Subject: Drone for washing facades

Hello,

We clean walls and glass on low-rise buildings. Lifts and scaffolding now cost us more than the washing does, so we want a spray drone that two people can run from a van. We would take 40 a year, as a middle-priced professional tool.

Water and cleaner come up a hose from our van pumps, which give 2 bar at the ground and no more. The hose is 19 mm outside with a G1/2 male end. The drone must hold up to 3 kg of hanging hose and water. We need 8 l/min at 4 bar at the nozzle, from 1.5 to 3 m off the wall, and 15 minutes of spraying per charge with half the hose in the air. The crew must be able to set the spray anywhere from level to 20 degrees down. They also need to change between a rinse jet, two flat sprays and a soap spray without tools. Our nozzles have quarter-inch quick-connect plugs.

Ready to fly, without hose, it should weigh 9 kg. In flight it may span 1.6 m. For the van it must stand on its own feet within 700 mm wide, 900 mm long and 600 mm high.

It will be wet with detergent all day. The spray equipment must come off as one unit for service. We need a stop that cuts the rotors whatever the autopilot is doing, and if the radio link is lost the spray must end by itself.

You have machining, printing, sheet metal and laminating in reach, plus the usual outside moulders, casters, platers and electronics assemblers, so we leave the construction to you.

Regards,
Operations, facade cleaning

---

**What the hose and the wall ask for**

- Weight: I estimate 10.7 kg before cables, and allow 0.4 kg for them and a breakaway coupling. With the whole hose that is 14.1 kg, or 138 N.
- Recoil: 8 l/min leaving at up to 28.3 m/s (4 bar) pushes back with at most 0.133 kg/s × 28.3 m/s = 3.8 N. A tilt of about 2 degrees holds it.
- Landing: I take four times the weight on two legs, 11.1 × 9.81 × 4 / 2 ≈ 218 N a leg.
- Supply: 3 kg is about 9.5 m of filled 19 mm hose. That height costs 0.9 bar, so the van's 2 bar arrives as about 1.1.

**Lift inside 1.6 m**

1. *Six rotors.* At the full 1.6 m span, with 40 mm between tips, four rotors give 1.28 m² of disc, six give 1.21 and eight give 1.08. Four lose because one failure beside a building is a crash. With six of alternate hands, the rotor opposite a dead one can be idled, and the other four still give 160 N at peak against 138 N. That is above their continuous rating and leaves no separate control of yaw, so it serves only for landing at once.

2. *18-inch folding propellers on direct-drive motors.* Full-hose hover takes 23 N a rotor, about 250 W at the shaft. At an estimated 4,450 rpm that is 0.54 N·m, against 0.55 rated. Peak thrust is 40 N a rotor, 240 N in all, or 1.74 times the loaded weight.

3. *Two 24-cell packs in parallel.* They hold 2 × 44.4 V × 6 Ah = 533 Wh. With half the hose, 124 N on 0.98 m² of disc needs about 890 W ideally and about 1,510 W after rotor and motor losses. The pump brings it to about 1.68 kW. Packs of 5 Ah would save 0.6 kg and bring that down to 1.57 kW, but with a fifth in reserve they would last only 0.8 × 444 / 1,570 = 0.226 h, or 13.6 minutes. A power cable beside the hose would take part of the 3 kg that the hose needs.

**Six arms that fold between the legs**

4. *Two 1.5 mm plates, 34 mm apart.* Each hinge bracket is screwed to both. An arm's moment at the fold is 40 N × 0.329 m = 13.2 N·m. It enters the plates as a couple of about 0.37 kN, where a single plate would have to bend.

5. *Arms fold down 84 degrees.* Plug-in arms would be loose pieces with wet connectors. Thrust presses a toe of the arm root on the bracket's floor, with about 0.9 kN at the middle of the contact, so the latch carries none of the thrust. A sprung 5 mm cross pin over the toe only stops drooping. Folded, the same pin catches behind a fin on the root.

6. *Aluminium plates and tubes.* Carbon would be lighter. Aluminium costs less at 40 a year, shows a knock as a dent, and doesn't set carbon against aluminium fittings in wet detergent. The 25 × 1 mm arm tube sees 40 N × 288 mm / 435 mm³ = 26 MPa at its root sleeve.

7. *Four legs splayed 22 degrees.* The feet stand on 420 × 355 mm. A cup over each leg socket joins both plates, so that both take the landing. Folded, the lamps clear the floor by 4 mm, so the legs can't be much shorter with these arms.

**Four bar from a two-bar hose**

8. *A diaphragm pump on board.* The van alone would leave 1 bar at the nozzle at most. The bought pump is rated 8 l/min and 7 bar, and works at about 5.8 bar to leave 4 at the nozzle. That is 0.133 l/s × 5.8 bar = 77 W of water power from a 150 W motor. A switch stops it at 6.5 bar, and a relief valve opens at 7.

9. *The hose hangs on the centre line.* Hanging straight down, its 30 N makes no tipping moment. A swivel lets the aircraft turn over it.

10. *A servo-driven plug valve in the pump head.* I estimate 0.05 to 0.10 N·m at the servo, which is rated 0.16. Without power the valve would stay open, and the van's 2 bar would keep the spray going. So when its supply or its signal ends, the driver board shuts the valve by its own command, from a 2.5 F capacitor at 5 V. The turn takes about 0.2 s. Even 0.5 s at the servo's stall current needs only 0.5 s × 1.5 A × 5 V = 3.8 J, and the capacitor gives 5.9 J on its way down to 4.5 V.

11. *One payload deck on two 12 mm rails.* Bolting the pump to the body would mean opening the body for service. Here the crew undoes the supply hose, the M12 plug, the drain tube and the pinch screws, then draws the rails and lowers everything wet.

**Aiming past the propellers**

12. *A lance between the front rotors.* Its tip is 512 mm ahead of the centre and about 150 mm below the rotor hubs. To pass the discs it would have to reach 657 mm. Folded length would then be about 935 mm, over the limit.

13. *Friction pitch joint, set by hand.* The lance weighs on it with about 1 N·m. The disc spring's 660 N on two faces at 10 mm mean radius holds 2 N·m at a friction of 0.15. The lance needs at least 0.08, which has to be tested wet with detergent. Recoil passes through the axle.

14. *Four nozzles in one bar.* The crew pulls the bar from the quick coupler and plugs in another nozzle, so none gets lost.

15. *A radar beside the lance* measures the distance to the wall. It is turned 5 degrees away from the jet.

**Wash water and 44 volts**

16. *A dry room between the plates.* A ring wall, sealed below and gasketed above, surrounds the power board. Its only roof openings lie under a gasketed hood, which also covers the flight controller. Battery straps pass under their trays and not through the plate.

17. *A stop outside the autopilot.* The hood button or a relay in the radio switches off the supply to rotors and pump. If the link is lost, the pump stops, the valve shuts and the aircraft descends.

18. *Leads.* Each arm's two power leads and signal lead run inside its tube, with a loop at the fold. The pump, servo and pressure-switch leads end in one box on the deck.

**Making 40 a year**

No mould pays at this number.

- Laser-cut 7075: body plates, payload deck, leg brackets, motor plates. Outlines and holes are free, so threads sit in pressed-in nuts or in the parts behind. 7075-T6 is too hard for ordinary stainless clinch nuts, so a hardened type must be specified.
- Laser-cut and bent 5052: inlet and camera brackets, with an inside radius equal to the thickness.
- Milled 6061: hinge brackets, arm roots, clamps, lance block and hub, nozzle bar. Inside corners are left round for the cutter.
- Turned: leg sockets and cups, spacers, and the 303 stainless nozzles, axle and inlet stem.
- Sawn tube: arms and legs, cross-drilled, and rails.
- Printed PETG: fairings, trays, cases. Printed PA12: pods, hood, dry-room wall.
- Milled acetal: pump head. Turned PTFE: valve seat.
- Bought: motors, propellers, controllers, packs, pump drive, servo, swivel, coupler, sensors, hoses.

**Assembly and service**

1. Screw the latched hinge brackets, spacers, legs and rail hangers to the lower plate.
2. Add the dry-room wall, computer, camera, radar and compass, then the power board.
3. Pin in the finished arms, plug in their leads and drop the fairings over the spacers.
4. Close with the upper plate, then fit trays and hood.
5. Build and leak-test the spray unit on its deck, lift it in, and slide the rails through.
6. Fit lance and nozzles, packs, propellers, then hose.

The power board's three blade fuses are reached under the hood.

**Check against the brief**

| Target | Verdict |
|---|---|
| 40 a year | met: no process needs a mould |
| Middle price | not costed; to be done before release |
| Two people from a van | to be tested: one flies, one pays out the hose |
| 8 l/min at 4 bar | to be tested; 2.7 mm jet sized for it |
| 1.5 to 3 m from the wall | to be tested |
| 3 kg of hose | to be tested: lift is 1.74 times the loaded weight, but each motor hovers at 0.54 N·m of its rated 0.55; its heating must be worked out, or a stronger motor taken |
| G1/2 hose, quarter-inch plugs | met: G1/2 female swivel nut, quarter-inch coupler |
| 15 minutes | to be tested: with a fifth kept in reserve, 0.8 × 533 Wh / 1,680 W = 0.254 h, or 15.2 minutes, which leaves hardly any margin for the estimated losses and none for ageing packs: more capacity or less weight is needed |
| Level to 20 degrees down | met: 5 up to 25 down |
| Nozzle change without tools | met: all four are on the bar, and the coupler's sleeve is drawn back by hand |
| 9 kg | missed: about 10.7 kg before cables, and 11.1 with the 0.4 kg allowed for them and the coupling; carbon plates and tubes are the first place to save, but give only about 0.6 kg and must be insulated from the aluminium fittings. Half the spraying time would save about 1.3 kg of packs, still short of the target. Question to the buyer: is the extra weight acceptable? |
| 1.6 m span | met: 1.45 m |
| 700 × 900 × 600 mm folded | met: about 615 × 790 × 496 mm |
| Wet all day | to be tested |
| Spray equipment off as one | missed by the drain tube, which is pulled off first; a way to lower it with the deck must be found |
| Independent stop | to be tested; the button and the radio's relay bypass the flight controller, but both close a circuit to stop, so a broken lead disables them unseen: a check at each start must be added |
| Spray ends on lost link | to be tested, with power on and with it cut |

Weak spots, both open:

- The hose fitting ends 34 mm above the soles, so the hose bends sharply on flat ground. Either the legs must grow, for which the folded height leaves 104 mm, or the buyer must agree to land on a raised pad with a slot, high and wide enough for the coupling below to hang free.
- The hose has no breakaway, so the ground crew must pay it out. A snag could pull the aircraft down on them, so a self-closing breakaway coupling must join the hose to a short tail under the swivel. It must carry the hose's 30 N and the water pressure between its halves, yet part well below 240 − 11.1 × 9.81 = 131 N, which would take all the lift; the pull at which it parts has to be tested, sideways too.

Open points, not yet in the model that follows:

- Breakaway coupling: it holds up the release.
- Weight: waits for the buyer's answer.
- Landing: longer legs, or a raised pad if the buyer agrees.
- Motor heating, battery margin, drain tube and the stop's check at each start: as the table says.
- Clinch nuts: a hardened type for the 7075 plates.

design.py (build123d, millimetres) builds the pieces and their assembly, and ends with product, the parts list, where each made piece names the folder of its shop programs. Its other words: bodies: what moves as one, the first standing still; joins: how the copies of a body hold; joints: a tree, each at 0 in the pose drawn; stops: copies that meet at the end of a range; loops: pins that close a linkage; springs: their two ends; cables: drawn only; order: each copy with the way it comes from, and how far; show: about six seconds of the product at work; carries: the load of its use; yearly: how many are made in a year; spec: the ratings, loads, sizes and flows of such a product; drives: what moves each axis; tools: tool points with their payload; balances: it walks, flies, swims or balances. Part 1 of 4:

FILE: design.py
"""Hose-fed six-rotor facade washing drone.

+y is forward, along the lance, and +x is the aircraft's right. Heights in the body are
measured from the top of the lower plate, which lies HUB_Z over the floor.
"""

from functools import cache
from math import acos, atan, atan2, cos, degrees, hypot, pi, radians, sin, tan

from build123d import *


# Screws without a lock nut go into metal with thread locker, and pressed pins and knobs with retaining compound
# Every thread of the water line is made tight with thread sealant
# Grommets and screws in the dry room, the hood and the computer case are sealed with silicone once the leads are in

# ---------------------------------------------------------------- threads and holes
G8, G4, G2 = 9.728, 13.157, 20.955  # pipe threads G1/8, G1/4 and G1/2, ISO 228
THREADS = {2: (0.4, 1.6), 3: (0.5, 2.5), 4: (0.7, 3.3), 6: (1, 5), 8: (1.25, 6.8), 10: (1.5, 8.5),
           12: (1, 11), G8: (0.907, 8.8), G4: (1.337, 11.8), G2: (1.814, 19)}  # pitch, tap drill
M3_CLEAR, M4_CLEAR = 3.2, 4.5
PILOT, SMALL_PILOT = 2.3, 1.8  # for thread-forming screws 2.9 and 2.2
M3_DEEP, M4_DEEP = 7.5, 11  # thread behind a plate
CLINCH_HOLE = 4.2  # for self-clinching nuts M3
FOAM_T, FOAM_GAP = 3, 2  # closed-cell gaskets, free and squeezed
LEAD_IN, DRILL_POINT = 0.3, 0.3  # chamfer on bores; length of a drill's point over its diameter
PRESS = 0.03  # a reamed hole is so much under its pin

# ---------------------------------------------------------------- centre body
ARM_ANGLES = range(0, 360, 60)
BODY_FLAT = 165  # centre to a flat of the hexagon
BODY_CORNER = BODY_FLAT / cos(radians(30))
CORNER_R = 4
PLATE = 1.5
BAND = 34  # between the plates
TOP = BAND + PLATE
SPACER_D, SPACER_AT = 6, (158, 56)  # along and beside an arm
FAIRING_WALL, FAIRING_STEP, FAIRING_WING, FAIRING_H = 2, 5, 47, BAND - 0.3
KNOB_ROOM = (141, 40)  # corner of the recess round a latch knob, wide enough for a gloved fingertip
TIE_HOLES, TIE_HOLE_D = [(26, 7), (35, 7)], 2.5  # for a cable tie, under each knob: beside the arm, and height
ENTRY_Y, ENTRY_Z, ENTRY_D = 19, 10, 14  # battery leads, through the rear fairing
AERIAL_AT = (70, 19)  # beside the arm, and height
LOWER_WAYS, UPPER_WAYS, WAY_D = [(34, 92), (-4, 102), (76, -80)], [(24, 53)], 18  # cable holes with grommets
PLATE_NOTCH = 150  # root of the notches at each fold, for the cable loop above and the fin below
DRAIN_R, DRAIN_D = 172, 6  # in each corner of the lower plate
ROOM_X, ROOM_Y, ROOM_CORNER, ROOM_WALL, ROOM_FLANGE = 78, 70, 16, 1.5, 5  # dry room round the power board
ROOM_H, ROOM_WAY_D, ROOM_WAY_Z = BAND - FOAM_GAP, 16, 15
ROOM_FRONT_WAYS, ROOM_REAR_WAYS = (32, 0), (22, -22, 46)  # spray unit, sensors and aerials; two packs, computer
ROOM_SCREWS = [(side * (ROOM_X + 3), y) for side in (1, -1) for y in (-15, 15)]
FUSE_WINDOW = (-14, 52.5, 42, 21)  # under the hood: x, y, width, length

# ---------------------------------------------------------------- arm fold
PIVOT_X, PIVOT_Z, PIVOT_D = 174, 7, 5
DIHEDRAL, FOLD = 6, 84
CHEEK_IN, CHEEK_OUT = 11.1, 18
CHEEK_Y = 14.5  # screws and springs
BRACKET_X0, BRACKET_X1 = 133, 181.5
FLOOR_X, FLOOR_T, FLOOR_R = 164, 4, 3.2  # the stop that thrust presses the toe on
BRACKET_HOLES = [(x, y) for x in (139, 159) for y in (-CHEEK_Y, CHEEK_Y)]
CHEEK_WINDOWS, CHEEK_WINDOW_D = [(149, 25.5), (169, 21)], 10
LATCH_X, LATCH_Z, LATCH_D, LATCH_L, LATCH_TRAVEL = 156, 14.5, 5, 60, 7
LATCH_SLOT, LATCH_PLAY = 5.1, 0.15
SLIDER_IN, SLIDER_OUT, SLIDER_END, SLIDER_Z = CHEEK_OUT + 0.3, 21, 172, (12, 19)
KNOB_D, KNOB_L, KNOB_BORE = 9, LATCH_L / 2 - SLIDER_OUT, LATCH_D - PRESS
SPRING_D, SPRING_WIRE, SPRING_L = 3, 0.3, 16
SPRING_X = LATCH_X - LATCH_D / 2 - SPRING_L
SPRING_FREE, SPRING_COILS, SPRING_THREAD = 21.5, 16, 6
SPRING_BORE = LATCH_X - LATCH_TRAVEL - BRACKET_X0
BUSH_D, TAIL_W = 7, 20
AXIS_Z = 11  # the tube's axis over the pivot
TAIL_BACK, TAIL_LOW, TAIL_HIGH = -8, -6.5, 25.5
TOE_TIP, TOE_TOP = -22, LATCH_Z - LATCH_D / 2 - PIVOT_Z - LATCH_PLAY
FIN_W, FIN_R, FIN_SLOT, FIN_SLOT_END = 6, 23, 7, 148  # the latch rides on its rim, and catches its end when the arm is folded
HEEL_REACH, TAIL_R = 16, 3.2  # the heel meets the lower plate's underside when the arm is folded
SLEEVE_D, SLEEVE_X0, SLEEVE_X1, SLEEVE_BORE = 28, 11, 41, 25.1
CABLE_WAY_D, CABLE_WAY_Z = 13.5, 14  # its grommet passes an XT30 plug
ROOT_PIN_X, ROOT_PIN_D = 23, 4
COLLAR_D, COLLAR_L = 28.4, 16

# ---------------------------------------------------------------- arm, pod, motor, propeller
ARM_REACH = 329  # pivot to rotor
TUBE_D, TUBE_WALL, TUBE_X0 = 25, 1, 13
TUBE_STOP = -32  # the tube's end in the pod
TUBE_L = ARM_REACH + TUBE_STOP - TUBE_X0
POD_BOLT_X, POD_NECK_R, POD_BOLT_PAD = -46, 14.7, 0.3  # a bolt through both shells and the tube keeps the rotor upright
TUBE_PIN_Z, TUBE_PIN_D, TUBE_BOLT_Z = ROOT_PIN_X - TUBE_X0, ROOT_PIN_D + 0.1, TUBE_L + POD_BOLT_X - TUBE_STOP
POD_R, POD_TOP, POD_LOW, POD_WALL, POD_DECK = 30, 14, -15, 2.5, 4
POD_NOSE = [(14, 48, -13.5, 12.5, 8), (34, 36, -13, 11, 7), (44, 30, -12, 7, 5)]  # x, width, bottom, top, corner
POD_NECK = [(-14, 48, -14, 13.5, 9), (-30, 36, -14.6, 13.8, 11), *((x, 30, -POD_NECK_R, POD_NECK_R, 14.4) for x in (POD_BOLT_X, -76))]
POD_LUGS = [(x, y) for x in (-59, -69) for y in (-16.5, 16.5)]
POD_LUG_H, POD_SLIT = 5, 0.4  # the seam stays open, so that the shells grip the tube
NOSE_SCREWS, NOSE_SEAT = [(22, -15), (22, 15)], -6
LENS_W, LENS_H, LENS_Z, LENS_X = 22, 12, -3, 40.8
LAMP_W, LAMP_H, LAMP_X, BOARD_T = 24, 14, 35, 1.6
ESC_X, ESC_Z, ESC_HOLES = -3, -8, [(0, -17), (0, 17)]
MOTOR_D, MOTOR_SEAT, MOTOR_PCD = 58, 27, 25  # base: 4 x M3 on a 25 mm circle
MOTOR_HOLES = [(MOTOR_PCD / 2 * cos(radians(a)), MOTOR_PCD / 2 * sin(radians(a))) for a in range(45, 360, 90)]
MOTOR_LEAD_X, MOTOR_HUB_HOLE = -20, 11
MOTOR_PLATE_W, MOTOR_SLEEVE_D = 27, 6  # the motor's screws clamp metal only: plate, sleeves and base
STATOR_TEETH, ROTOR_POLES, STACK_Z, STACK_H = 24, 28, 7, 10
MOTOR_BEARINGS = (2, 12)  # two 686, 6 x 13 x 5
PROP_PITCH, PROP_HUB_W, PROP_HUB_H = 155, 22, 9  # 18 x 6.1 inch
PROP_CHORDS = [(28, 13), (38, 23), (60, 37), (90, 42), (130, 37), (170, 29), (205, 20), (222, 13), (228.5, 5)]
BLADE_PIVOT, BLADE_PIN, BLADE_ROOT, BLADE_T, BLADE_FOLD = 16, 3, 13, 5, 84  # the blades fold back along the arm
PROP_HOLES, PROP_PILOT, WASHER_D, WASHER_T = [(-6, 0), (6, 0)], 4, 22, 2  # hub: 2 x M3 at 12 mm
PROP_ANGLES = (35, -30, -75, 5, -25, -55)  # each from its arm

# ---------------------------------------------------------------- legs
LEG_D, LEG_WALL, LEG_SPLAY, LEG_REACH = 22, 1, 22, 386
LEG_X, LEG_Y, LEG_HEADING = 119, 65, 51
LEG_TOPS = [(LEG_X, LEG_Y, LEG_HEADING), (-LEG_X, LEG_Y, 180 - LEG_HEADING),
            (-LEG_X, -LEG_Y, 180 + LEG_HEADING), (LEG_X, -LEG_Y, -LEG_HEADING)]
SOCKET_D, SOCKET_NECK, SOCKET_SHOULDER, SOCKET_END, SOCKET_TOP = 34, 24, -26, -56, 7.5
SPIGOT_D, SPIGOT_BORE, SPIGOT_DEEP = 19.8, 13.5, 46
SOCKET_PROFILE = [(SPIGOT_D / 2 - 0.8, SOCKET_END), (SPIGOT_D / 2, SOCKET_END + 0.8), (SPIGOT_D / 2, SOCKET_SHOULDER),
                  (SOCKET_NECK / 2, SOCKET_SHOULDER), (SOCKET_NECK / 2, -20), (SOCKET_D / 2, -13), (SOCKET_D / 2, SOCKET_TOP)]
SOCKET_HOLES = [(x, y) for x in (-8, 8) for y in (-8, 8)]
LEG_SCREW_Z, SOCKET_THREAD = -42, 6.8
CUP_D, CUP_BORE, CUP_FLOOR, CUP_HOLE, CUP_DRAIN, CUP_H = 32, 29.6, 2.5, 14, 3, TOP - 0.2
CUP_COLLAR_D, CUP_COLLAR_H = 34.6, 2  # under the upper plate
FOOT_D, FOOT_L, FOOT_SOLE, FOOT_ROUND = 30, 28, 6, 3
LEG_L = LEG_REACH - FOOT_SOLE + SOCKET_SHOULDER
HUB_Z = (PLATE + (LEG_REACH - FOOT_ROUND) * cos(radians(LEG_SPLAY))
         + (FOOT_D / 2 - FOOT_ROUND) * sin(radians(LEG_SPLAY)) + FOOT_ROUND)
CLAMP_H, CLAMP_RING, CLAMP_EAR, CLAMP_HOLE_X, CLAMP_PITCH = 12, 14, 5, 17.5, 33
STAY_T, STAY_TIP = 2.5, (93, 30)  # from the upper clamp: out and up
STAYS = [(2, 282, 140), (3, 238, 236)]  # leg, distance down it, turn about it

# ---------------------------------------------------------------- equipment on the body
BATTERY_X, BATTERY_W, BATTERY_L, BATTERY_H = 82, 66, 150, 76  # 24 cells 18650, three wide, four high in staggered rows and two long, under their protection board
TRAY_T, TRAY_LIP, TRAY_END, TRAY_PLAY, TRAY_RAIL, TRAY_BAR, TRAY_SEAT = 5.4, 14, 5, 0.5, 8, 12, 1.6  # the screws' heads stay 2 under the pack
TRAY_HOLES = [(4, y) for y in (-48, 0, 48)]  # outside the dry room
STRAP_Y, STRAP_W, STRAP_T, STRAP_WAY = 30, 20, 1.2, 1.6  # the straps pass under the tray, and not through the plate
MAST_Y, PEDESTAL_W, PEDESTAL_H, GROUND_R = -124, 38, 49, 44
PEDESTAL_HOLES = [(x, y) for x in (-15, 15) for y in (-15, 15)]
MAST_D, MAST_H, MAST_STUD = 20, 46, 8
BUZZER_AT = (27, 6)
PILOT_Y, PILOT_PADS, PAD_T = -6, [(x, y) for x in (-15, 15) for y in (-32, 32)], 4  # flight controller
PILOT_SOCKETS = [(x, y) for y in (35, 26, -30) for x in (-13, 0, 13)]
RECEIVER_AT, BUTTON_AT, BUTTON_D = (30, -14), (-14, 52), 12
HOOD_W, HOOD_L, HOOD_H, HOOD_R, HOOD_WALL, HOOD_FLANGE = 75, 132, 43, 5, ROOM_WALL, 5.5  # inside
HOOD_SCREWS, HOOD_EAR, HOOD_WAY_Z, VENT_Y = [(x, y) for x in (-30, 30) for y in (-77, 77)], 4.5, 28, -40
PDB_W, PDB_L, PDB_Z = 120, 120, 6
PDB_HOLES = [(x, y) for x in (-54, 54) for y in (-55, 55)]
PDB_SOCKETS = [(1, 0), (1, 30), (-1, 30), (-1, 0), (-1, -30), (1, -30)]  # each arm's side and row
PDB_SIGNALS = [(side * 53, row + (14 if row >= 0 else -14)) for side, row in PDB_SOCKETS]
PDB_PACK_X, PDB_PACK_Y = (9, 24), -51
PDB_FUSES = [(FUSE_WINDOW[0] + x, FUSE_WINDOW[1] - 2) for x in (-10, -2, 6)]  # pump, valve, lamps and computer
PDB_PILOT, PDB_BACKUP, PDB_STOPS, PDB_SPRAY, PDB_COMPUTER = (-12, 37), (12, 37), [(3, 47), (3, 55)], (ROOM_FRONT_WAYS[0], 54), (37, -47)
VOLTS = 44.4
CASE_Y, CASE_W, CASE_L, CASE_H, CASE_WALL = -73, 128, 66, 24, 3
CASE_HOLES = [(x, y) for x in (-60, 60) for y in (-29, 29)]
CASE_WAYS, CASE_WAY_Z = (-42, 42), 12  # camera lead and supply lead
COMPUTER_X, COMPUTER_L, COMPUTER_Z = 9.5, 85, 6  # its USB sockets face left
COMPUTER_HOLES = [(x, y) for x in (-19, 39) for y in (-24.5, 24.5)]  # 58 x 49 pattern
USB_Y, USB_Z = (-18, 0, 18), 6
CAMERA_Y, CAMERA_Z, CAMERA_W, CAMERA_H, CAMERA_T = -170, -28, 90, 22, 12
CAMERA_HOLES = (-21, 21)
DAMPERS, DAMPER_H = [(-24, -144), (24, -144), (0, -118)], 10
SHEET_HOLE = 3.4
SHELF_T, SHELF_R, SHELF_W, SHELF_END, SHELF_LOW = 2, 2, 62, -110, -35  # camera bracket
COMPASS_Y, COMPASS_HOLES = 140, (-18, 18)  # under the nose, far from the packs' leads
RADAR_AT, RADAR_TOE, RADAR_HOLES = (126, 97), 5, (-15, 15)  # it looks past the lance and its jet

# ---------------------------------------------------------------- payload frame
RAIL_X, RAIL_Z, RAIL_D, RAIL_WALL, RAIL_L = 77.5, -20, 12, 1, 216  # payload rails: 12 mm tube at 155 mm centres
HANGER_Y, POST_Y, HANGER_T = 98, 40, 8
RING_R, EAR_X, PINCH_X, PINCH_SLIT, EAR_H = 9.5, 15.5, 11.5, 2.6, 6.3
HANGER_HOLES = (-6, 6)
DECK_Z, DECK_T = -62.5, 2.5  # its top, its thickness
DECK_UNDER = DECK_Z - DECK_T
POST_W = 10
BOX_W, BOX_H, BOX_Y0, BOX_Y1, BOX_WALL = 70, 40, -33, 25, 2.4
BOX_LID_HOLES = [(x, z) for x in (-31, 31) for z in (4, BOX_H / 2, BOX_H - 4)]
BOX_FEET = [(-15, 0), (15, 0)]
GLAND_Y, GLAND_Z, GLAND_WALL, GLAND_SEAT, PANEL_Y = -12, 28, 6, 4, 11
BOX_WAYS = [(1, GLAND_Y), (-1, GLAND_Y), (1, PANEL_Y)]  # side and y: pump and servo leads, pressure switch lead, supply plug
DRIVER_W, DRIVER_L, DRIVER_Z = 58, 54, 10
DRIVER_Y = BOX_Y0 + 0.8 + DRIVER_L / 2
BACKUP_AT = (-12, 17)  # capacitor that shuts the valve, from the board's middle
DRIVER_IN, DRIVER_PUMP, DRIVER_SERVO, DRIVER_SWITCH = (6, -10.5), (-1, -21), (15, -22), (-17, -22)  # its sockets, at the open end of the box
GASKET_T, GASKET_GAP, LID_T = 1.5, 1.25, 2.5
INLET_T, INLET_R, INLET_W, INLET_WEB_Y, INLET_Z, INLET_NOSE, INLET_TAIL = 4, 4, 78, 20, -154, -13, 47  # inlet bracket
INLET_BOLT_Y = 39
INLET_BOLTS = [(x, INLET_BOLT_Y) for x in (-31, 31)]

# ---------------------------------------------------------------- pump and valve, along x
PUMP_Y, PUMP_Z, PUMP_D, PUMP_END = -62, -119, 92, 110
HEAD_X, HEAD_T, HEAD_R = -108, 22, 47
HEAD_BOLT_R, LUG_R = 48, 5.5
HEAD_BOLTS = [(HEAD_BOLT_R * cos(radians(a)), HEAD_BOLT_R * sin(radians(a))) for a in range(30, 360, 60)]
VALVE_PLATE_X = HEAD_X + HEAD_T + GASKET_GAP
DIAPHRAGM_X = VALVE_PLATE_X + 7.25
HOUSING_X = DIAPHRAGM_X + 1.5
CAN_X = HOUSING_X + 8
CHAMBER_R, CHAMBER_D, CHAMBER_ANGLES = 23, 28, range(45, 360, 90)
GALLERY_IN, GALLERY_OUT, GALLERY_DEEP, OUTLET_R, CHANNEL_W = 22, 36, 4, 18, 7
PORT_Z, PORT_FACE, PORT_DEEP = 10, 48, 10.5
INLET_D, INLET_DROP_X, INLET_DROP_D = 10, 27, 8.8
INLET_DEEP, INLET_DROPS = PORT_FACE + INLET_DROP_X, [(side * INLET_DROP_X, 0, HEAD_T) for side in (1, -1)]
RELIEF_Y, RELIEF_DEEP = 29, 9
SWITCH_AT, SWITCH_L = (8, -13), 24  # pressure switch on the outlet room
PLUG_Y, PLUG_D, PLUG_BORE, PLUG_BACK, PLUG_FRONT = -38, 10, 5, 14, -26
STEM_D, STEM_SEAT, STEM_FACE, STEM_FLAT, STEM_FLAT_L = 6, 6.03, -42, 2.4, 7
STEM_RING, STEM_MOUTH, STEM_LEAD_ANGLE = -32, 7.2, 30  # the mouth leads the stem's O-ring in
SEAT_BORE, SEAT_LOW, SEAT_RING, SEAT_TOP = 8, 3.4, 6.6, 8.4  # from the plug's axis
SEAT_SPRING_D, SEAT_SPRING_WIRE, SEAT_SPRING_COILS = 6.8, 0.5, 3
SEAT_NECK, SEAT_END, SEAT_MOUTH, SEAT_LEAD = 5.6, SEAT_TOP + 0.8, 10.2, 4.3  # the bore starts SEAT_LEAD under the head's face
GROOVES = {1: (1.3, 0.75), 1.5: (2, 1.2)}  # for each O-ring cord: width, depth
ISOLATORS = [(x, PUMP_Y + y) for x in (-48, 76) for y in (-34, 34)]
LEVER_R, LEVER_T, LEVER_OPEN, LEVER_HUB = 17, 5, 37, 6.5
SERVO_L, SERVO_W, SERVO_AXIS, SERVO_EARS = 22.8, 12.2, 6.1, (-8.6, 19.2)
HORN_R, HORN_OPEN, HORN_FACE = 13, 50, 15
PLUG_TIP = STEM_FACE - LEVER_T - 0.1
SERVO_X, SERVO_Y, SERVO_Z = 6, PUMP_Y + PLUG_TIP + HORN_FACE, -169  # its axis, at the underside of its ears
LINK_W, LINK_T, LINK_EYE, LINK_HOLE, LINK_GAP = 3.6, 1.5, 6.4, 3.2, 0.2
LEVER_PIN = (HEAD_X + PORT_Z - LEVER_R * sin(radians(LEVER_OPEN)), PUMP_Z + PLUG_Y - LEVER_R * cos(radians(LEVER_OPEN)))
HORN_PIN = (SERVO_X - HORN_R * sin(radians(HORN_OPEN)), SERVO_Z - HORN_R * cos(radians(HORN_OPEN)))
LINK_L = hypot(HORN_PIN[0] - LEVER_PIN[0], HORN_PIN[1] - LEVER_PIN[1])
SERVO_TURN = 100
SADDLE_W, SADDLE_TOP, SADDLE_T = 24, -131, 7.5
SADDLE_HOLES, SADDLE_FOOT, SADDLE_PAD = (-6, 6), 4, PUMP_D / 2 + 1  # its foot is screwed to a pad under the can

# ---------------------------------------------------------------- water line and lance
HOSE_D, HOSE_BORE, HOSE_BEND, BARB_D, BARB_ROOT, BARB_L = 12, 8, 26, 9, 8.3, 22
STEM_PORT_Z, STEM_END, STEM_PAD, STEM_BORE, STEM_BORE_DEEP = -33, -54, 8.5, 7, 26  # from the bracket's underside
STEM_PAD_Z, STEM_PORT_DEEP = (STEM_PORT_Z - 9, -15), 7
STEM_STUD, STEM_RELIEF, STEM_NECK = 17, 3, 7.8  # M10
STEM_PROFILE = [(4, STEM_STUD), (5, STEM_STUD - 1), (5, 0), (8, 0), (8, -19), (11, -22), (11, STEM_END + 0.5), (10.5, STEM_END)]
SWIVEL_L, SWIVEL_NUT_L = 34, 28
LANCE_Y, LANCE_Z, LANCE_UP, LANCE_DOWN = 84, -52, 5, 25
HUB_W, HUB_R, HUB_NOSE, HUB_NOSE_H, HUB_TAIL_T = 22, 14, 38, 18, 6
AXLE_D, AXLE_BORE = 12, 6
AXLE_RINGS = (-6.5, HUB_W / 2 - GROOVES[1.5][0] / 2)  # the outer one goes in after the hub, so that neither crosses the water way
BLOCK_T, BLOCK_HOLES, BLOCK_FOOT = 14, (INLET_BOLT_Y - LANCE_Y, -21), (-52, -15)  # its foot reaches over the inlet bracket's flange
BLOCK_SOLE = DECK_Z - LANCE_Z
STOP_R, STOP_ANGLE, STOP_D, STOP_SLOT, STOP_L, STOP_RIM = 24, 150, 5, 5.2, 40, 6
AXLE_FLANGE = -HUB_W / 2 - BLOCK_T
AXLE_TIP, AXLE_SHOULDER, AXLE_END = AXLE_FLANGE - 20, HUB_W / 2 - 0.2, 23
AXLE_DEEP = 2.5 - AXLE_TIP
LANCE_D, LANCE_WALL, LANCE_THREAD, LANCE_TIP = 12, 2, 12, 0.6  # M12 x 1 at each end
HUB_THREAD = LANCE_THREAD + 1.5
LANCE_START, LANCE_L = HUB_NOSE - LANCE_THREAD, 346
COUPLER_Y, COUPLER_L = LANCE_START + LANCE_L - LANCE_THREAD, 34
NOZZLE_Y, NOZZLE_L, NOZZLE_PLUG, NOZZLE_SEAT = COUPLER_Y + 20, 48, 11.8, 11  # plug: quarter-inch quick coupler of pressure washers
NOZZLE_COLLAR, NOZZLE_GROOVE, NOZZLE_BORE, NOZZLE_DEEP, ORIFICE = (17, 23), (6, 9, 9.9), 7, 41, 2.7  # 8 l/min at 4 bar, 5.8 at the pump
BAR_T, BAR_W, BAR_PITCH = 8, 16, 18
FAN_L, FAN_BORE, FAN_APEX, FAN_DEEP = 35, 6, 34, 24  # a blind bore with a domed end, which a V cut opens
FAN_CUTS = {"Fan nozzle": (60, 2.5), "Narrow nozzle": (90, 2.1), "Soap nozzle": (60, 3.2)}  # angle and depth of the V

UP = (Align.CENTER, Align.CENTER, Align.MIN)
PX, NX, PY, NY, PZ, NZ = (1, 0, 0), (-1, 0, 0), (0, 1, 0), (0, -1, 0), (0, 0, 1), (0, 0, -1)


# ================================================================ features
def polar(r, angle):
    return r * cos(radians(angle)), r * sin(radians(angle))


def spun(point, angle):
    c, s = polar(1, angle)
    return point[0] * c - point[1] * s, point[0] * s + point[1] * c


def post(at, way, d, length, mode=Mode.ADD):
    """A round boss from a point along a direction."""
    with Locations(Plane(at, z_dir=way).location):
        Cylinder(d / 2, length, align=UP, mode=mode)


def hole(at, way, d, depth):
    post(at, way, d, depth, Mode.SUBTRACT)


def drill_depth(d, depth):
    """How deep the tap drill goes under a blind thread."""
    return depth + 2.5 * THREADS[d][0]


def drilled(at, way, d, depth):
    """A blind hole that ends in the drill's point."""
    hole(at, way, d, depth)
    with Locations(Plane(at, z_dir=way).offset(depth).location):
        Cone(d / 2, 0, DRILL_POINT * d, align=UP, mode=Mode.SUBTRACT)


def tapped(at, way, d, depth):
    drilled(at, way, THREADS[d][1], drill_depth(d, depth))
    hole(at, way, d, depth)


def lead_in(at, way, d, through=0):
    """A chamfer at the mouth of a bore, and at its far end if it goes through."""
    mouth = Plane(at, z_dir=way)
    with Locations(mouth.location, *([mouth.offset(through).reverse().location] if through else [])):
        Cone(d / 2 + LEAD_IN, d / 2 - LEAD_IN, 2 * LEAD_IN, align=UP, mode=Mode.SUBTRACT)


def block(xs, ys, zs, mode=Mode.ADD):
    """A box between two values on each axis."""
    with Locations((sum(xs) / 2, sum(ys) / 2, sum(zs) / 2)):
        Box(*(abs(b - a) for a, b in (xs, ys, zs)), mode=mode)


def half_section(points):
    """A closed outline of (radius, z), to be revolved."""
    with BuildSketch(Plane.XZ) as section:
        Polygon(*points, align=None)
    return section.sketch


def to_axis(profile, bore=0):
    return half_section([(bore / 2, profile[0][1]), *profile, (bore / 2, profile[-1][1])])


def ring(outer, bore, z0, z1, mode=Mode.ADD):
    revolve(to_axis([(outer / 2, z0), (outer / 2, z1)], bore), Axis.Z, mode=mode)


def hexagon(flats, z0, z1):
    """A spanner hexagon with its corners turned off."""
    with BuildPart() as nut:
        with BuildSketch(Plane.XY.offset(z0)):
            RegularPolygon(flats / 2, 6, major_radius=False)
        extrude(amount=z1 - z0)
        r, edge = flats * 0.6, flats * 0.065
        revolve(to_axis([(flats * 0.49, z0), (r, z0 + edge), (r, z1 - edge), (flats * 0.49, z1)]), Axis.Z, mode=Mode.INTERSECT)
    return nut.part


def corners(sketch, *points):
    """The sketch's corners that lie nearest to the points."""
    return [sketch.vertices().sort_by_distance((*p, 0))[0] for p in points]


def inside_corners(sketch):
    """The corners of a one-piece outline that a cutter has to leave round."""
    face = sketch.faces()[0]
    probes = [Vector(*polar(0.2, a)) for a in range(3, 360, 10)]
    return [v for v in face.outer_wire().vertices() if sum(face.is_inside(v.center() + p) for p in probes) > 19]


def bent(points, radius):
    """A path through corner points, with a bend of one radius at each."""
    points = [Vector(p) for p in points]
    with BuildLine() as path:
        start = points[0]
        for corner, after in zip(points[1:], points[2:]):
            back, on = (start - corner).normalized(), (after - corner).normalized()
            reach = radius / tan(radians(back.get_angle(on)) / 2)
            Line(start, corner + back * reach)
            start = corner + on * reach
            TangentArc(corner + back * reach, start, tangent=-back)
        Line(start, points[-1])
    return path.wire()


# ================================================================ centre body
BRACKET_SCREWS = [spun(p, a) for a in ARM_ANGLES for p in BRACKET_HOLES]
SPACERS = [spun((SPACER_AT[0], way * SPACER_AT[1]), a) for a in ARM_ANGLES for way in (-1, 1)]
SOCKET_SCREWS = [(x + spun(p, a)[0], y + spun(p, a)[1]) for x, y, a in LEG_TOPS for p in SOCKET_HOLES]
CUPS = [(x, y) for x, y, _ in LEG_TOPS]
HANGERS = [(x, y) for x in (RAIL_X, -RAIL_X) for y in (-HANGER_Y, HANGER_Y)]
POSTS = [(x, y) for x in (RAIL_X, -RAIL_X) for y in (-POST_Y, POST_Y)]
HANGER_SCREWS = [(x + u, y) for x, y in HANGERS for u in HANGER_HOLES]
CASE_SCREWS = [(x, CASE_Y + y) for x, y in CASE_HOLES]
COMPASS_SCREWS = [(x, COMPASS_Y) for x in COMPASS_HOLES]
RADAR_SCREWS = [(RADAR_AT[0] + u, RADAR_AT[1] + v) for u, v in (polar(x, -RADAR_TOE) for x in RADAR_HOLES)]
TRAY_SCREWS = [(side * (BATTERY_X + x), y) for side in (1, -1) for x, y in TRAY_HOLES]
PEDESTAL_SCREWS = [(x, MAST_Y + y) for x, y in PEDESTAL_HOLES]
LOWER_HOLES = BRACKET_SCREWS + SPACERS + SOCKET_SCREWS + HANGER_SCREWS + COMPASS_SCREWS + RADAR_SCREWS + ROOM_SCREWS + PDB_HOLES + DAMPERS
UPPER_HOLES = BRACKET_SCREWS + SPACERS + PEDESTAL_SCREWS


def body_plate(notch, holes):
    """notch: its width at each arm. holes: pairs of places and a diameter."""
    with BuildSketch() as outline:
        RegularPolygon(BODY_CORNER, 6, rotation=30)
        fillet(outline.vertices(), CORNER_R)
        with PolarLocations(BODY_FLAT, len(ARM_ANGLES)):
            RectangleRounded(2 * (BODY_FLAT - PLATE_NOTCH), notch, notch / 4, mode=Mode.SUBTRACT)
        for places, d in holes:
            with Locations(*places):
                Circle(d / 2, mode=Mode.SUBTRACT)
    return outline.sketch


def make_lower_plate():
    drains = [polar(DRAIN_R, a + 30) for a in ARM_ANGLES]
    with BuildPart() as plate:
        extrude(body_plate(FIN_SLOT + 0.5, ((LOWER_WAYS, WAY_D), (LOWER_HOLES, M3_CLEAR), (CASE_SCREWS, CLINCH_HOLE), (drains, DRAIN_D))), PLATE)
    return plate.part


def make_upper_plate():
    """The dry room's roof: its only openings there lie under the hood."""
    with BuildPart() as plate:
        with BuildSketch():
            add(body_plate(18, ((UPPER_WAYS, WAY_D), (UPPER_HOLES, M3_CLEAR), (TRAY_SCREWS + HOOD_SCREWS, CLINCH_HOLE), (CUPS, CUP_D + 0.2))))
            with Locations(FUSE_WINDOW[:2]):
                RectangleRounded(*FUSE_WINDOW[2:], 4, mode=Mode.SUBTRACT)
        extrude(amount=PLATE)
    return plate.part


ROOM_WAYS = [*(((side * ROOM_X, row, ROOM_WAY_Z), (side, 0, 0)) for side, row in PDB_SOCKETS),
             *(((x, ROOM_Y, ROOM_WAY_Z), PY) for x in ROOM_FRONT_WAYS), *(((x, -ROOM_Y, ROOM_WAY_Z), NY) for x in ROOM_REAR_WAYS)]  # mouth, outward


def room_band(width):
    with BuildSketch() as band:
        outline = Rectangle(2 * ROOM_X, 2 * ROOM_Y)
        chamfer(outline.vertices(), ROOM_CORNER)
        offset(amount=-width, kind=Kind.INTERSECTION, mode=Mode.SUBTRACT)
    return band.sketch


def make_room_wall():
    """Bedded in sealant on the lower plate and gasketed to the upper one: it keeps the wash water from the power board."""
    with BuildPart() as wall:
        extrude(room_band(ROOM_WALL), ROOM_H)
        for z in (0, ROOM_H - ROOM_WALL):
            extrude(Plane.XY.offset(z) * room_band(ROOM_FLANGE), ROOM_WALL)
        for x, y in ROOM_SCREWS:
            post((x, y, 0), PZ, 7.5, 10.5)
            hole((x, y, 0), PZ, PILOT, 9)
        for mouth, outward in ROOM_WAYS:
            hole(mouth, -Vector(outward), ROOM_WAY_D, ROOM_WALL)
    return wall.part


def make_room_gasket():
    with BuildPart() as gasket:
        extrude(room_band(ROOM_FLANGE), FOAM_T)
    return gasket.part


def make_spacer():
    with BuildPart() as spacer:
        Cylinder(SPACER_D / 2, BAND, align=UP)
        tapped((0, 0, 0), PZ, 3, M3_DEEP)
        tapped((0, 0, BAND), NZ, 3, M3_DEEP)
    return spacer.part


def wing(x, y, z, side=1):
    """A point given along and beside an arm, in a fairing's coordinates, whose corner lies on +x."""
    return (*spun((x, -side * y), side * 30), z)


@cache
def make_fairing():
    """Closes a corner of the body between two arms, and stands over two spacers."""
    (back, beside), wall, low = KNOB_ROOM, FAIRING_WALL, BODY_FLAT - FAIRING_STEP
    outer = [(back, SLIDER_OUT + 0.5), (back, beside), (low, beside), (low, FAIRING_WING), (BODY_FLAT, FAIRING_WING)]
    inner = [(back - wall, outer[0][1]), *((x - wall, y + wall) for x, y in outer[1:])]
    tips = [(BODY_CORNER, 0), (BODY_CORNER - wall / cos(radians(30)), 0)]
    sides = [[[wing(x, y, 0, side)[:2] for x, y in line] for side in (-1, 1)] for line in (outer, inner)]
    with BuildPart() as fairing:
        with BuildSketch() as plan:
            Polygon(*sides[0][0], tips[0], *sides[0][1][::-1], *sides[1][1], tips[1], *sides[1][0][::-1], align=None)
            fillet(corners(plan, tips[0]), CORNER_R)
            fillet(corners(plan, *(line[k] for line in sides[0] for k in (2, 4))), 1.5)
            with Locations(*(Location(wing(*SPACER_AT, 0, side), side * 30) for side in (-1, 1))):
                Circle(SPACER_D / 2 + 2.5)
                Rectangle(BODY_FLAT - 1 - SPACER_AT[0], SPACER_D + 5, align=(Align.MIN, Align.CENTER))
                Circle(SPACER_D / 2 + 0.2, mode=Mode.SUBTRACT)
        extrude(amount=FAIRING_H)
        for side in (-1, 1):
            for y, z in TIE_HOLES:
                hole(wing(back + 1, y, z, side), (*polar(-1, side * 30), 0), TIE_HOLE_D, wall + 2)
    return fairing.part


def make_aerial_fairing():
    with BuildPart() as fairing:
        add(make_fairing())
        hole(wing(BODY_FLAT + 1, *AERIAL_AT), (*polar(-1, 30), 0), 6.6, FAIRING_WALL + 2)
    return fairing.part


def make_rear_fairing():
    with BuildPart() as fairing:
        add(make_fairing())
        with BuildSketch():  # ribs that keep the battery leads apart
            for side in (-1, 1):
                with Locations(*(Location(wing(BODY_FLAT + 1, y, 0, side), side * 30) for y in (89, 64))):
                    RectangleRounded(5, 4, 1.2)
        extrude(amount=FAIRING_H)
        for side in (-1, 1):
            hole(wing(BODY_FLAT + 1, BODY_CORNER / 2 - ENTRY_Y, ENTRY_Z, side), (*polar(-1, side * 30), 0), ENTRY_D, FAIRING_WALL + 2)
    return fairing.part


def wall_grommet(d, wall):
    """z = 0 is the wall's outer face."""
    r = d / 2
    with BuildPart() as grommet:
        revolve(to_axis([(r + 0.6, 1.5), (r + 1.5, 0.6), (r + 1.5, 0), (r, 0), (r, -wall), (r + 1.5, -wall), (r + 0.6, -wall - 1.5)], d - 3.4), Axis.Z)
    return grommet.part


def make_entry_grommet():
    return wall_grommet(ENTRY_D, FAIRING_WALL)


def make_plate_grommet():
    return wall_grommet(WAY_D, PLATE)


def make_room_grommet():
    return wall_grommet(ROOM_WAY_D, ROOM_WALL)


def make_case_grommet():
    return wall_grommet(ENTRY_D, CASE_WALL)


# ================================================================ arm fold
def floor_gap():
    with BuildSketch() as gap:
        with Locations((FLOOR_X + 13, 0)):
            RectangleRounded(26, 2 * CHEEK_IN, FLOOR_R)
    return gap.sketch


def fin_slot():
    with BuildSketch() as slot:
        with Locations(((FIN_SLOT_END + PIVOT_X) / 2, 0)):
            SlotOverall(PIVOT_X - FIN_SLOT_END, FIN_SLOT)
    return slot.sketch


def bracket_side():
    nose = [(BRACKET_X1, 0), (BRACKET_X1, BAND - 9), (BODY_FLAT + 5, BAND)]
    with BuildSketch() as side:
        Polygon((BRACKET_X0, 0), *nose, (BRACKET_X0, BAND), align=None)
        fillet(corners(side, *nose), 5)
        with Locations((PIVOT_X, PIVOT_Z)):
            Circle(PIVOT_D / 2, mode=Mode.SUBTRACT)
        with Locations((LATCH_X - LATCH_TRAVEL / 2, LATCH_Z)):
            SlotOverall(LATCH_TRAVEL + LATCH_SLOT, LATCH_SLOT, mode=Mode.SUBTRACT)
    return side.sketch


def make_hinge_bracket():
    with BuildPart() as bracket:
        with BuildSketch(Plane.XZ):
            add(bracket_side())
        extrude(amount=CHEEK_OUT, both=True)
        block((BRACKET_X0, BRACKET_X1), (-CHEEK_IN, CHEEK_IN), (FLOOR_T, BAND), Mode.SUBTRACT)
        with BuildSketch():  # the floor ends short of the pivot
            add(floor_gap())
            add(fin_slot())
        extrude(amount=FLOOR_T, mode=Mode.SUBTRACT)
        lead_in((PIVOT_X, -CHEEK_OUT, PIVOT_Z), PY, PIVOT_D, 2 * CHEEK_OUT)
        for x, z in CHEEK_WINDOWS:
            hole((x, -CHEEK_OUT, z), PY, CHEEK_WINDOW_D, 2 * CHEEK_OUT)
        for x, y in BRACKET_HOLES:
            tapped((x, y, 0), PZ, 3, M3_DEEP)
            tapped((x, y, BAND), NZ, 3, M3_DEEP)
        for y in (-CHEEK_Y, CHEEK_Y):  # spring bores, closed by set screws
            hole((BRACKET_X0, y, LATCH_Z), PX, 4, SPRING_THREAD)
            hole((BRACKET_X0, y, LATCH_Z), PX, THREADS[4][1], SPRING_BORE)
    return bracket.part


def when_folded(x, z):
    """The point of the root that comes to lie at x, z from the pivot when the arm is folded."""
    return spun((x, z), FOLD - DIHEDRAL)


def tail_outline(end, fin=False):
    """The root from the side, about its pivot. The toe is level when the arm is up; the heel and the fin's end are level when it is folded."""
    sole, under, catch = FLOOR_T - PIVOT_Z, -PIVOT_Z - PLATE, LATCH_Z + LATCH_D / 2 - PIVOT_Z + LATCH_PLAY
    toe = [spun(p, -DIHEDRAL) for p in ((TOE_TIP, TOE_TOP), (TOE_TIP, sole + 3), (TOE_TIP + 3, sole), (-8, sole))]
    crook, chin = (TAIL_BACK, toe[0][1] - (TAIL_BACK - toe[0][0]) * tan(radians(DIHEDRAL))), (-3.5, TAIL_LOW)
    heel = when_folded(-HEEL_REACH, under)
    instep = (heel[0] + (TAIL_LOW - heel[1]) / tan(radians(FOLD - DIHEDRAL)), TAIL_LOW)
    back = [instep, heel, (SLEEVE_X0, heel[1]), *([(SLEEVE_X0, TAIL_LOW), (end, TAIL_LOW)] if end > SLEEVE_X0 else []), (end, TAIL_HIGH), (TAIL_BACK, TAIL_HIGH)]
    rim = [spun((-(FIN_R ** 2 - TOE_TOP ** 2) ** 0.5, TOE_TOP), -DIHEDRAL), polar(FIN_R, 200), when_folded(-(FIN_R ** 2 - catch ** 2) ** 0.5, catch)]
    throat = (rim[2][0] + (TAIL_LOW - rim[2][1]) / tan(radians(FOLD - DIHEDRAL)), TAIL_LOW)
    with BuildSketch() as outline:
        with BuildLine():
            if fin:
                ThreePointArc(*rim)
                Polyline(rim[2], throat, *back, crook, rim[0])
            else:
                Polyline(crook, *toe, chin, *back, close=True)
        make_face()
        fillet(inside_corners(outline), TAIL_R)
        fillet(corners(outline, (TAIL_BACK, TAIL_HIGH), *([] if fin else [chin])), 4)
    return outline.sketch


CABLE_WAY_DEEP = SLEEVE_X1 - TAIL_BACK + TAIL_R


def make_arm_root():
    with BuildPart() as root:
        with BuildSketch(Plane.XZ):
            add(tail_outline(SLEEVE_X0))
        extrude(amount=TAIL_W / 2, both=True)
        with BuildSketch(Plane.XZ):
            add(tail_outline(SLEEVE_X0, fin=True))
        extrude(amount=FIN_W / 2, both=True)
        hole((0, -TAIL_W / 2, 0), PY, BUSH_D, TAIL_W)
        post((SLEEVE_X0, 0, AXIS_Z), PX, SLEEVE_D, SLEEVE_X1 - SLEEVE_X0)
        hole((TUBE_X0, 0, AXIS_Z), PX, SLEEVE_BORE, SLEEVE_X1)
        drilled((SLEEVE_X1, 0, CABLE_WAY_Z), NX, CABLE_WAY_D, CABLE_WAY_DEEP)
        hole((ROOT_PIN_X, -SLEEVE_D, AXIS_Z), PY, ROOT_PIN_D - PRESS, 2 * SLEEVE_D)
        lead_in((0, -TAIL_W / 2, 0), PY, BUSH_D, TAIL_W)
        lead_in((SLEEVE_X1, 0, AXIS_Z), NX, SLEEVE_BORE)
    return root.part


def make_root_grommet():
    with BuildPart() as grommet:
        revolve(to_axis([(CABLE_WAY_D / 2 + 0.12, TAIL_BACK), (CABLE_WAY_D / 2 + 0.12, TUBE_X0), (8, TUBE_X0), (8, TUBE_X0 + 1)], CABLE_WAY_D - 1.6), Axis.Z)
    return grommet.part


KNOB_PROFILE = [(KNOB_D / 2, 0), (KNOB_D / 2, KNOB_L - 1), (KNOB_D / 2 - 1, KNOB_L)]


def make_latch_knob():
    with BuildPart() as knob:
        revolve(to_axis(KNOB_PROFILE, KNOB_BORE), Axis.Z)
        lead_in((0, 0, 0), PZ, KNOB_BORE)
    return knob.part


def make_latch_slider():
    """A fork that runs along both cheeks and keeps the latch pin square, whichever knob is pushed."""
    back = BRACKET_X0 - 0.5
    with BuildPart() as slider:
        block((back - 3, SLIDER_END), (-SLIDER_OUT, SLIDER_OUT), SLIDER_Z)
        block((back - 3, back), (-8, 8), (0.5, SLIDER_Z[0]))  # its foot on the lower plate
        post((LATCH_X, -SLIDER_OUT, LATCH_Z), PY, 10, 2 * SLIDER_OUT)
        block((back, SLIDER_END), (-SLIDER_IN, SLIDER_IN), (0, BAND), Mode.SUBTRACT)
        chamfer(slider.edges().filter_by(Axis.Z).group_by(Axis.X)[-1], 0.6)
        hole((LATCH_X, -SLIDER_OUT, LATCH_Z), PY, LATCH_D + 0.1, 2 * SLIDER_OUT)
    return slider.part


def make_latch_spring():
    with BuildPart() as spring:
        ring(SPRING_D, SPRING_D - 2 * SPRING_WIRE, 0, SPRING_L)
    return spring.part


def make_hinge_pin():
    with BuildPart() as pin:
        revolve(to_axis([(3.5, 2), (4, 1.5), (4, 0), (2.48, 0), (2.48, -38.5), (2, -39)]), Axis.Z)
        ring(6, 4, -2 * CHEEK_OUT - 0.85, -2 * CHEEK_OUT - 0.1, Mode.SUBTRACT)
    return pin.part


def make_hinge_bush():
    with BuildPart() as bush:
        revolve(to_axis([(5.5, 1), (5.5, 0), (BUSH_D / 2, 0), (BUSH_D / 2, -3.5), (BUSH_D / 2 - 0.3, -4)], PIVOT_D + 0.02), Axis.Z)
    return bush.part


# ================================================================ arm and pod
def make_arm_tube():
    with BuildPart() as tube:
        ring(TUBE_D, TUBE_D - 2 * TUBE_WALL, 0, TUBE_L)
        hole((0, -TUBE_D, TUBE_PIN_Z), PY, TUBE_PIN_D, 2 * TUBE_D)
        hole((-TUBE_D, 0, TUBE_BOLT_Z), PX, M3_CLEAR, 2 * TUBE_D)
    return tube.part


COLLAR_PROFILE = [(COLLAR_D / 2, 0), (COLLAR_D / 2, COLLAR_L - 0.6), (COLLAR_D / 2 - 0.6, COLLAR_L)]


def make_collar():
    with BuildPart() as collar:
        revolve(to_axis(COLLAR_PROFILE, SLEEVE_BORE), Axis.Z)
        lead_in((0, 0, 0), PZ, SLEEVE_BORE, COLLAR_L)
    return collar.part


@cache
def pod_shell():
    """Both shells as one hollow body, about the rotor's axis at the height of the tube's."""
    with BuildPart() as pod:
        with BuildSketch(Plane.XZ) as bowl:
            Polygon((0, POD_LOW), (POD_R, POD_LOW), (POD_R, POD_TOP), (0, POD_TOP), align=None)
            fillet(corners(bowl, (POD_R, POD_LOW)), 9)
            chamfer(corners(bowl, (POD_R, POD_TOP)), 1)
        revolve(axis=Axis.Z)
        for rows in (POD_NOSE, POD_NECK):
            for x, width, bottom, top, corner in rows:
                with BuildSketch(Plane.YZ.offset(x)):
                    with Locations((0, (bottom + top) / 2)):
                        RectangleRounded(width, top - bottom, corner)
            loft(ruled=True)
        with BuildSketch():  # flange along the seam
            with Locations((-48, 0)):
                RectangleRounded(50, 35, 3)
        extrude(amount=2.2, both=True)
        for x, y in POD_LUGS:
            post((x, y, -POD_LUG_H - 3), PZ, 7.6, 2 * POD_LUG_H + 3)
            hole((x, y, POD_LUG_H), PZ, 6.2, POD_TOP)
        post((-9, 0, POD_LOW + 1), NZ, 7, 4)  # drain
        post((POD_BOLT_X, 0, -POD_NECK_R - POD_BOLT_PAD), PZ, 8, 2 * (POD_NECK_R + POD_BOLT_PAD))
        hole((POD_BOLT_X, 0, -TUBE_D), PZ, M3_CLEAR, 2 * TUBE_D)
        with BuildSketch(Plane.XZ) as room:
            Polygon((0, POD_LOW + POD_WALL), (POD_R - POD_WALL, POD_LOW + POD_WALL), (POD_R - POD_WALL, POD_TOP - POD_DECK), (0, POD_TOP - POD_DECK), align=None)
            fillet(corners(room, (POD_R, POD_LOW)), 6.5)
        revolve(axis=Axis.Z, mode=Mode.SUBTRACT)
        for x, y in NOSE_SCREWS:
            post((x, y, -10.5), PZ, 8, 21)
        hole((TUBE_STOP, 0, 0), NX, TUBE_D, 50)
        hole((-20, 0, 0), NX, 17, 20)
        hole((-9, 0, 0), NZ, 3, 20)
        for x0, x1, width, height, corner in ((20, LENS_X, LENS_W - 1, LENS_H, 1), (LAMP_X - 0.15, LAMP_X + BOARD_T + 0.15, LAMP_W + 0.4, LAMP_H + 0.4, 0.3),
                                              (LENS_X - 0.15, LENS_X + 1.35, LENS_W + 3, LENS_H + 2.4, 3), (LENS_X, 50, LENS_W + 0.4, LENS_H + 0.4, 2.7)):
            with BuildSketch(Plane.YZ.offset(x0)):  # lamp room, board slot, groove and window for the lens
                with Locations((0, LENS_Z)):
                    RectangleRounded(width, height, corner)
            extrude(amount=x1 - x0, mode=Mode.SUBTRACT)
        return pod.part


def make_pod_top():
    with BuildPart() as shell:
        add(pod_shell())
        split(bisect_by=Plane.XY.offset(POD_SLIT / 2), keep=Keep.TOP)
        for x, y in POD_LUGS:
            hole((x, y, 0), PZ, M3_CLEAR, POD_LUG_H)
        for x, y in MOTOR_HOLES:
            hole((x, y, POD_TOP), NZ, MOTOR_SLEEVE_D + 0.1, POD_DECK)
        for x, y in NOSE_SCREWS:
            hole((x, y, 0), PZ, PILOT, 8.5)
        hole((0, 0, POD_TOP), NZ, MOTOR_HUB_HOLE, POD_DECK)
        hole((MOTOR_LEAD_X, 0, POD_TOP), NZ, 8, POD_DECK)
    return shell.part

def make_pod_bottom():
    with BuildPart() as shell:
        add(pod_shell())
        split(bisect_by=Plane.XY.offset(-POD_SLIT / 2), keep=Keep.BOTTOM)
        for x, y in POD_LUGS:
            hole((x, y, 0), NZ, PILOT, POD_LUG_H + 3)
        for x, y in NOSE_SCREWS:
            hole((x, y, 0), NZ, M3_CLEAR, -NOSE_SEAT)
            hole((x, y, NOSE_SEAT), NZ, 6, 12)
        for x, y in ESC_HOLES:
            post((ESC_X + x, y, ESC_Z), NZ, 6, 5.5)
            hole((ESC_X + x, y, ESC_Z), NZ, SMALL_PILOT, 5.5)
        with BuildSketch(Plane.XZ):  # vents
            with Locations((7, -6.5)):
                with GridLocations(4.4, 0, 4, 1):
                    SlotOverall(7, 2, rotation=90)
        extrude(amount=POD_R + 1, both=True, mode=Mode.SUBTRACT)
    return shell.part


def make_motor_plate():
    """Spreads the thrust over the underside of the pod's deck."""
    with BuildPart() as plate:
        with BuildSketch():
            RectangleRounded(MOTOR_PLATE_W, MOTOR_PLATE_W, 4.5)
            Circle(MOTOR_HUB_HOLE / 2, mode=Mode.SUBTRACT)
            with Locations(*MOTOR_HOLES):
                Circle(M3_CLEAR / 2, mode=Mode.SUBTRACT)
        extrude(amount=PLATE)
    return plate.part


def make_lens():
    with BuildPart() as lens:
        with BuildSketch():
            RectangleRounded(LENS_W + 2.6, LENS_H + 2, 2.8)
        extrude(amount=1.2)
        with BuildSketch():
            RectangleRounded(LENS_W, LENS_H, 2.5)
        extrude(amount=6)
        fillet(lens.edges().group_by(Axis.Z)[-1], 2)
    return lens.part


def board(width, length, holes=()):
    with BuildPart() as blank:
        with BuildSketch():
            Rectangle(width, length)
            for place in holes:
                with Locations(place):
                    Circle(M3_CLEAR / 2, mode=Mode.SUBTRACT)
        extrude(amount=BOARD_T)
    return blank.part


def make_lamp_board():
    return board(LAMP_W, LAMP_H)


def make_speed_controller():
    with BuildPart() as esc:
        with BuildSketch() as outline:
            Rectangle(34, 41)
            chamfer(outline.vertices(), 6)
            with Locations(*ESC_HOLES):
                Circle(1.2, mode=Mode.SUBTRACT)
        extrude(amount=BOARD_T)
        with Locations((7, 0, BOARD_T)):
            with GridLocations(7.5, 8, 2, 3):  # three half bridges
                Box(6, 5, 1.2, align=UP)
        block((-6, 0), (-3, 3), (BOARD_T, BOARD_T + 1))
        for y in (-10.5, 10.5):
            post((-14, y, BOARD_T + 3.8), PX, 8, 11)
        for y, width, high in ((-1.5, 10.2, 5.2), (5, 2.6, 4.5)):  # keyed sockets for the supply and the pulse
            block((-17, -8), (y - width / 2, y + width / 2), (BOARD_T, BOARD_T + high))
            block((-17, -13), (y - width / 2 + 0.6, y + width / 2 - 0.6), (BOARD_T + 0.6, BOARD_T + high - 0.6), Mode.SUBTRACT)
    return esc.part


# ================================================================ motor and propeller
def make_motor_base():
    with BuildPart() as base:
        revolve(to_axis([(MOTOR_D / 2 - 1, 0), (MOTOR_D / 2 - 0.5, 2.3), (16, 2.3), (16, 4.8), (9.5, 4.8), (9.5, STACK_Z), (8.5, STACK_Z), (8.5, STACK_Z + STACK_H)], 11), Axis.Z)
        hole((0, 0, 0), PZ, 13, MOTOR_BEARINGS[0] + 5)
        hole((0, 0, MOTOR_BEARINGS[1]), PZ, 13, 5)
        for x, y in MOTOR_HOLES:
            hole((x, y, 0), PZ, 3, 4.8)
        with PolarLocations(-MOTOR_LEAD_X + 1, 4):
            Cylinder(4, 2.3, align=UP, mode=Mode.SUBTRACT)
    return base.part


def make_motor_core():
    with BuildPart() as core:
        with BuildSketch(Plane.XY.offset(STACK_Z)):
            Circle(15.5)
            with PolarLocations(19.8, STATOR_TEETH):
                Rectangle(9.4, 2.2)
            with PolarLocations(24.8, STATOR_TEETH):
                Rectangle(1.2, 5)
            Circle(8.5, mode=Mode.SUBTRACT)
        extrude(amount=STACK_H)
    return core.part


def make_motor_windings():
    with BuildPart() as windings:
        with Locations((0, 0, STACK_Z + STACK_H / 2)):
            with PolarLocations(20.3, STATOR_TEETH):
                Box(7.2, 4, STACK_H + 3)
                Box(7.2, 2.2, STACK_H, mode=Mode.SUBTRACT)
        ring(38, 35, STACK_Z - 2, STACK_Z - 1)  # the links between the coils
    return windings.part


def ball_bearing(bore, outer, width, z=0):
    """Outer ring, shields and balls; the inner ring is drawn with its shaft."""
    mid, ball = (bore + outer) / 4, (outer - bore) / 4
    with BuildPart() as bearing:
        ring(outer, 2 * mid + ball * 0.8, z, z + width)
        for side in (z + 0.2, z + width - 0.5):
            ring(outer - 0.5, 2 * mid - ball * 0.8, side, side + 0.3)
        with Locations((0, 0, z + width / 2)):
            with PolarLocations(mid, 7):
                Sphere(ball / 2)
    return bearing.part


def inner_ring(bore, outer):
    return (bore + outer) / 2 - (outer - bore) / 4 - 0.04


def make_motor_bearing():
    return ball_bearing(6, 13, 5)


def make_motor_shaft():
    with BuildPart() as shaft:
        revolve(to_axis([(4.6, 0.6), (4.6, 1.95), (3, 1.95), (3, MOTOR_SEAT), (PROP_PILOT / 2, MOTOR_SEAT), (PROP_PILOT / 2, MOTOR_SEAT + 4.5), (1.5, MOTOR_SEAT + 5)]), Axis.Z)
        for z in MOTOR_BEARINGS:
            post((0, 0, z - 0.1), PZ, inner_ring(6, 13), 5.2)
        post((0, 0, MOTOR_BEARINGS[1] + 5.05), PZ, 9.2, 1.95)
    return shaft.part


def make_motor_bell():
    r = MOTOR_D / 2
    with BuildPart() as bell:
        revolve(half_section([(r - 1.4, 2.8), (r, 2.8), (r, 5), (r - 0.3, 5.3), (r - 0.3, 18.2), (r, 18.5), (r, 21), (r - 1.5, 22.5), (13, 24.5), (11, MOTOR_SEAT),
                              (3, MOTOR_SEAT), (3, 19), (10, 19), (12, 22), (r - 1.4, 20)]), Axis.Z)
        with Locations((0, 0, 19)):
            with PolarLocations(20, 6):
                Cylinder(5, 8, align=UP, mode=Mode.SUBTRACT)
        for x, y in PROP_HOLES:
            hole((x, y, MOTOR_SEAT), NZ, 3, 6.5)
    return bell.part


def make_motor_magnets():
    r = MOTOR_D / 2 - 1.4
    with BuildPart() as magnets:
        with BuildSketch(Plane.XY.offset(STACK_Z - 0.5)):
            Circle(r)
            Circle(r - 0.5, mode=Mode.SUBTRACT)
            with PolarLocations(r - 1, ROTOR_POLES):
                Rectangle(1.6, 4.6)
        extrude(amount=STACK_H + 1)
    return magnets.part


def make_propeller_hub():
    """Two plates on a waisted block, which the folded blades stop on; the pivot bolts pinch the blades' roots."""
    low = (PROP_HUB_H - BLADE_T) / 2
    with BuildPart() as hub:
        with BuildSketch() as plan:
            Polygon(*((x * u, y * v) for x, y, turn in ((1, 1, 1), (-1, 1, -1), (-1, -1, 1), (1, -1, -1))
                      for u, v in ((BLADE_PIVOT + 6, 4.5), (12, PROP_HUB_W / 2))[::turn]), align=None)
            fillet(plan.vertices(), 3)
        extrude(amount=PROP_HUB_H)
        with BuildSketch(Plane.XY.offset(low)):
            with PolarLocations(BLADE_PIVOT, 2):
                Circle(BLADE_ROOT / 2 + 0.1)
                for turn in (-BLADE_FOLD, 0, BLADE_FOLD):
                    Rectangle(BLADE_PIVOT, BLADE_ROOT, rotation=turn, align=(Align.MIN, Align.CENTER))
        extrude(amount=BLADE_T, mode=Mode.SUBTRACT)
        for x in (-BLADE_PIVOT, BLADE_PIVOT):
            post((x, 0, 0), PZ, BLADE_PIN, PROP_HUB_H)
            post((x, 0, PROP_HUB_H), PZ, 5.5, 3)
            post((x, 0, 0), NZ, 5.5, 1.8)
        hole((0, 0, 0), PZ, PROP_PILOT + 0.05, PROP_HUB_H)
        for x, y in PROP_HOLES:
            hole((x, y, 0), PZ, M3_CLEAR, PROP_HUB_H)
    return hub.part


def blade(hand):
    """Of one pitch, about the rotor's axis; hand 1 turns anticlockwise, seen from above."""
    with BuildPart() as foiled:
        for r, chord in PROP_CHORDS:
            slope, t = min(degrees(atan(PROP_PITCH / (2 * pi * r))), 22, 1.4 * (r - PROP_CHORDS[0][0])), max(0.1 * chord, 0.9, 6 - r / 12)
            foil = [(-0.58, 0.004), (-0.25, 0.5), (0.12, 0.72), (0.36, 0.42), (0.42, 0), (0.33, -0.26), (0, -0.24), (-0.3, -0.1), (-0.58, -0.2)]
            points = [spun((hand * (u * chord + 14 / chord), (v - 0.2) * t), hand * slope) for u, v in foil]
            with BuildSketch(Plane.YZ.offset(r).shift_origin((r, 0, PROP_HUB_H / 2))):
                with BuildLine():
                    Spline(*points)
                    Line(points[-1], points[0])
                make_face()
        loft()
        with BuildSketch(Plane.XY.offset((PROP_HUB_H - BLADE_T) / 2)):
            with Locations((BLADE_PIVOT, 0)):
                Circle(BLADE_ROOT / 2)
                Rectangle(PROP_CHORDS[0][0] + 2 - BLADE_PIVOT, BLADE_ROOT, align=(Align.MIN, Align.CENTER))
                Circle(BLADE_PIN / 2 + 0.02, mode=Mode.SUBTRACT)
        extrude(amount=BLADE_T)
    return foiled.part


def make_propeller_ccw():
    return blade(1)


def make_propeller_cw():
    return blade(-1)
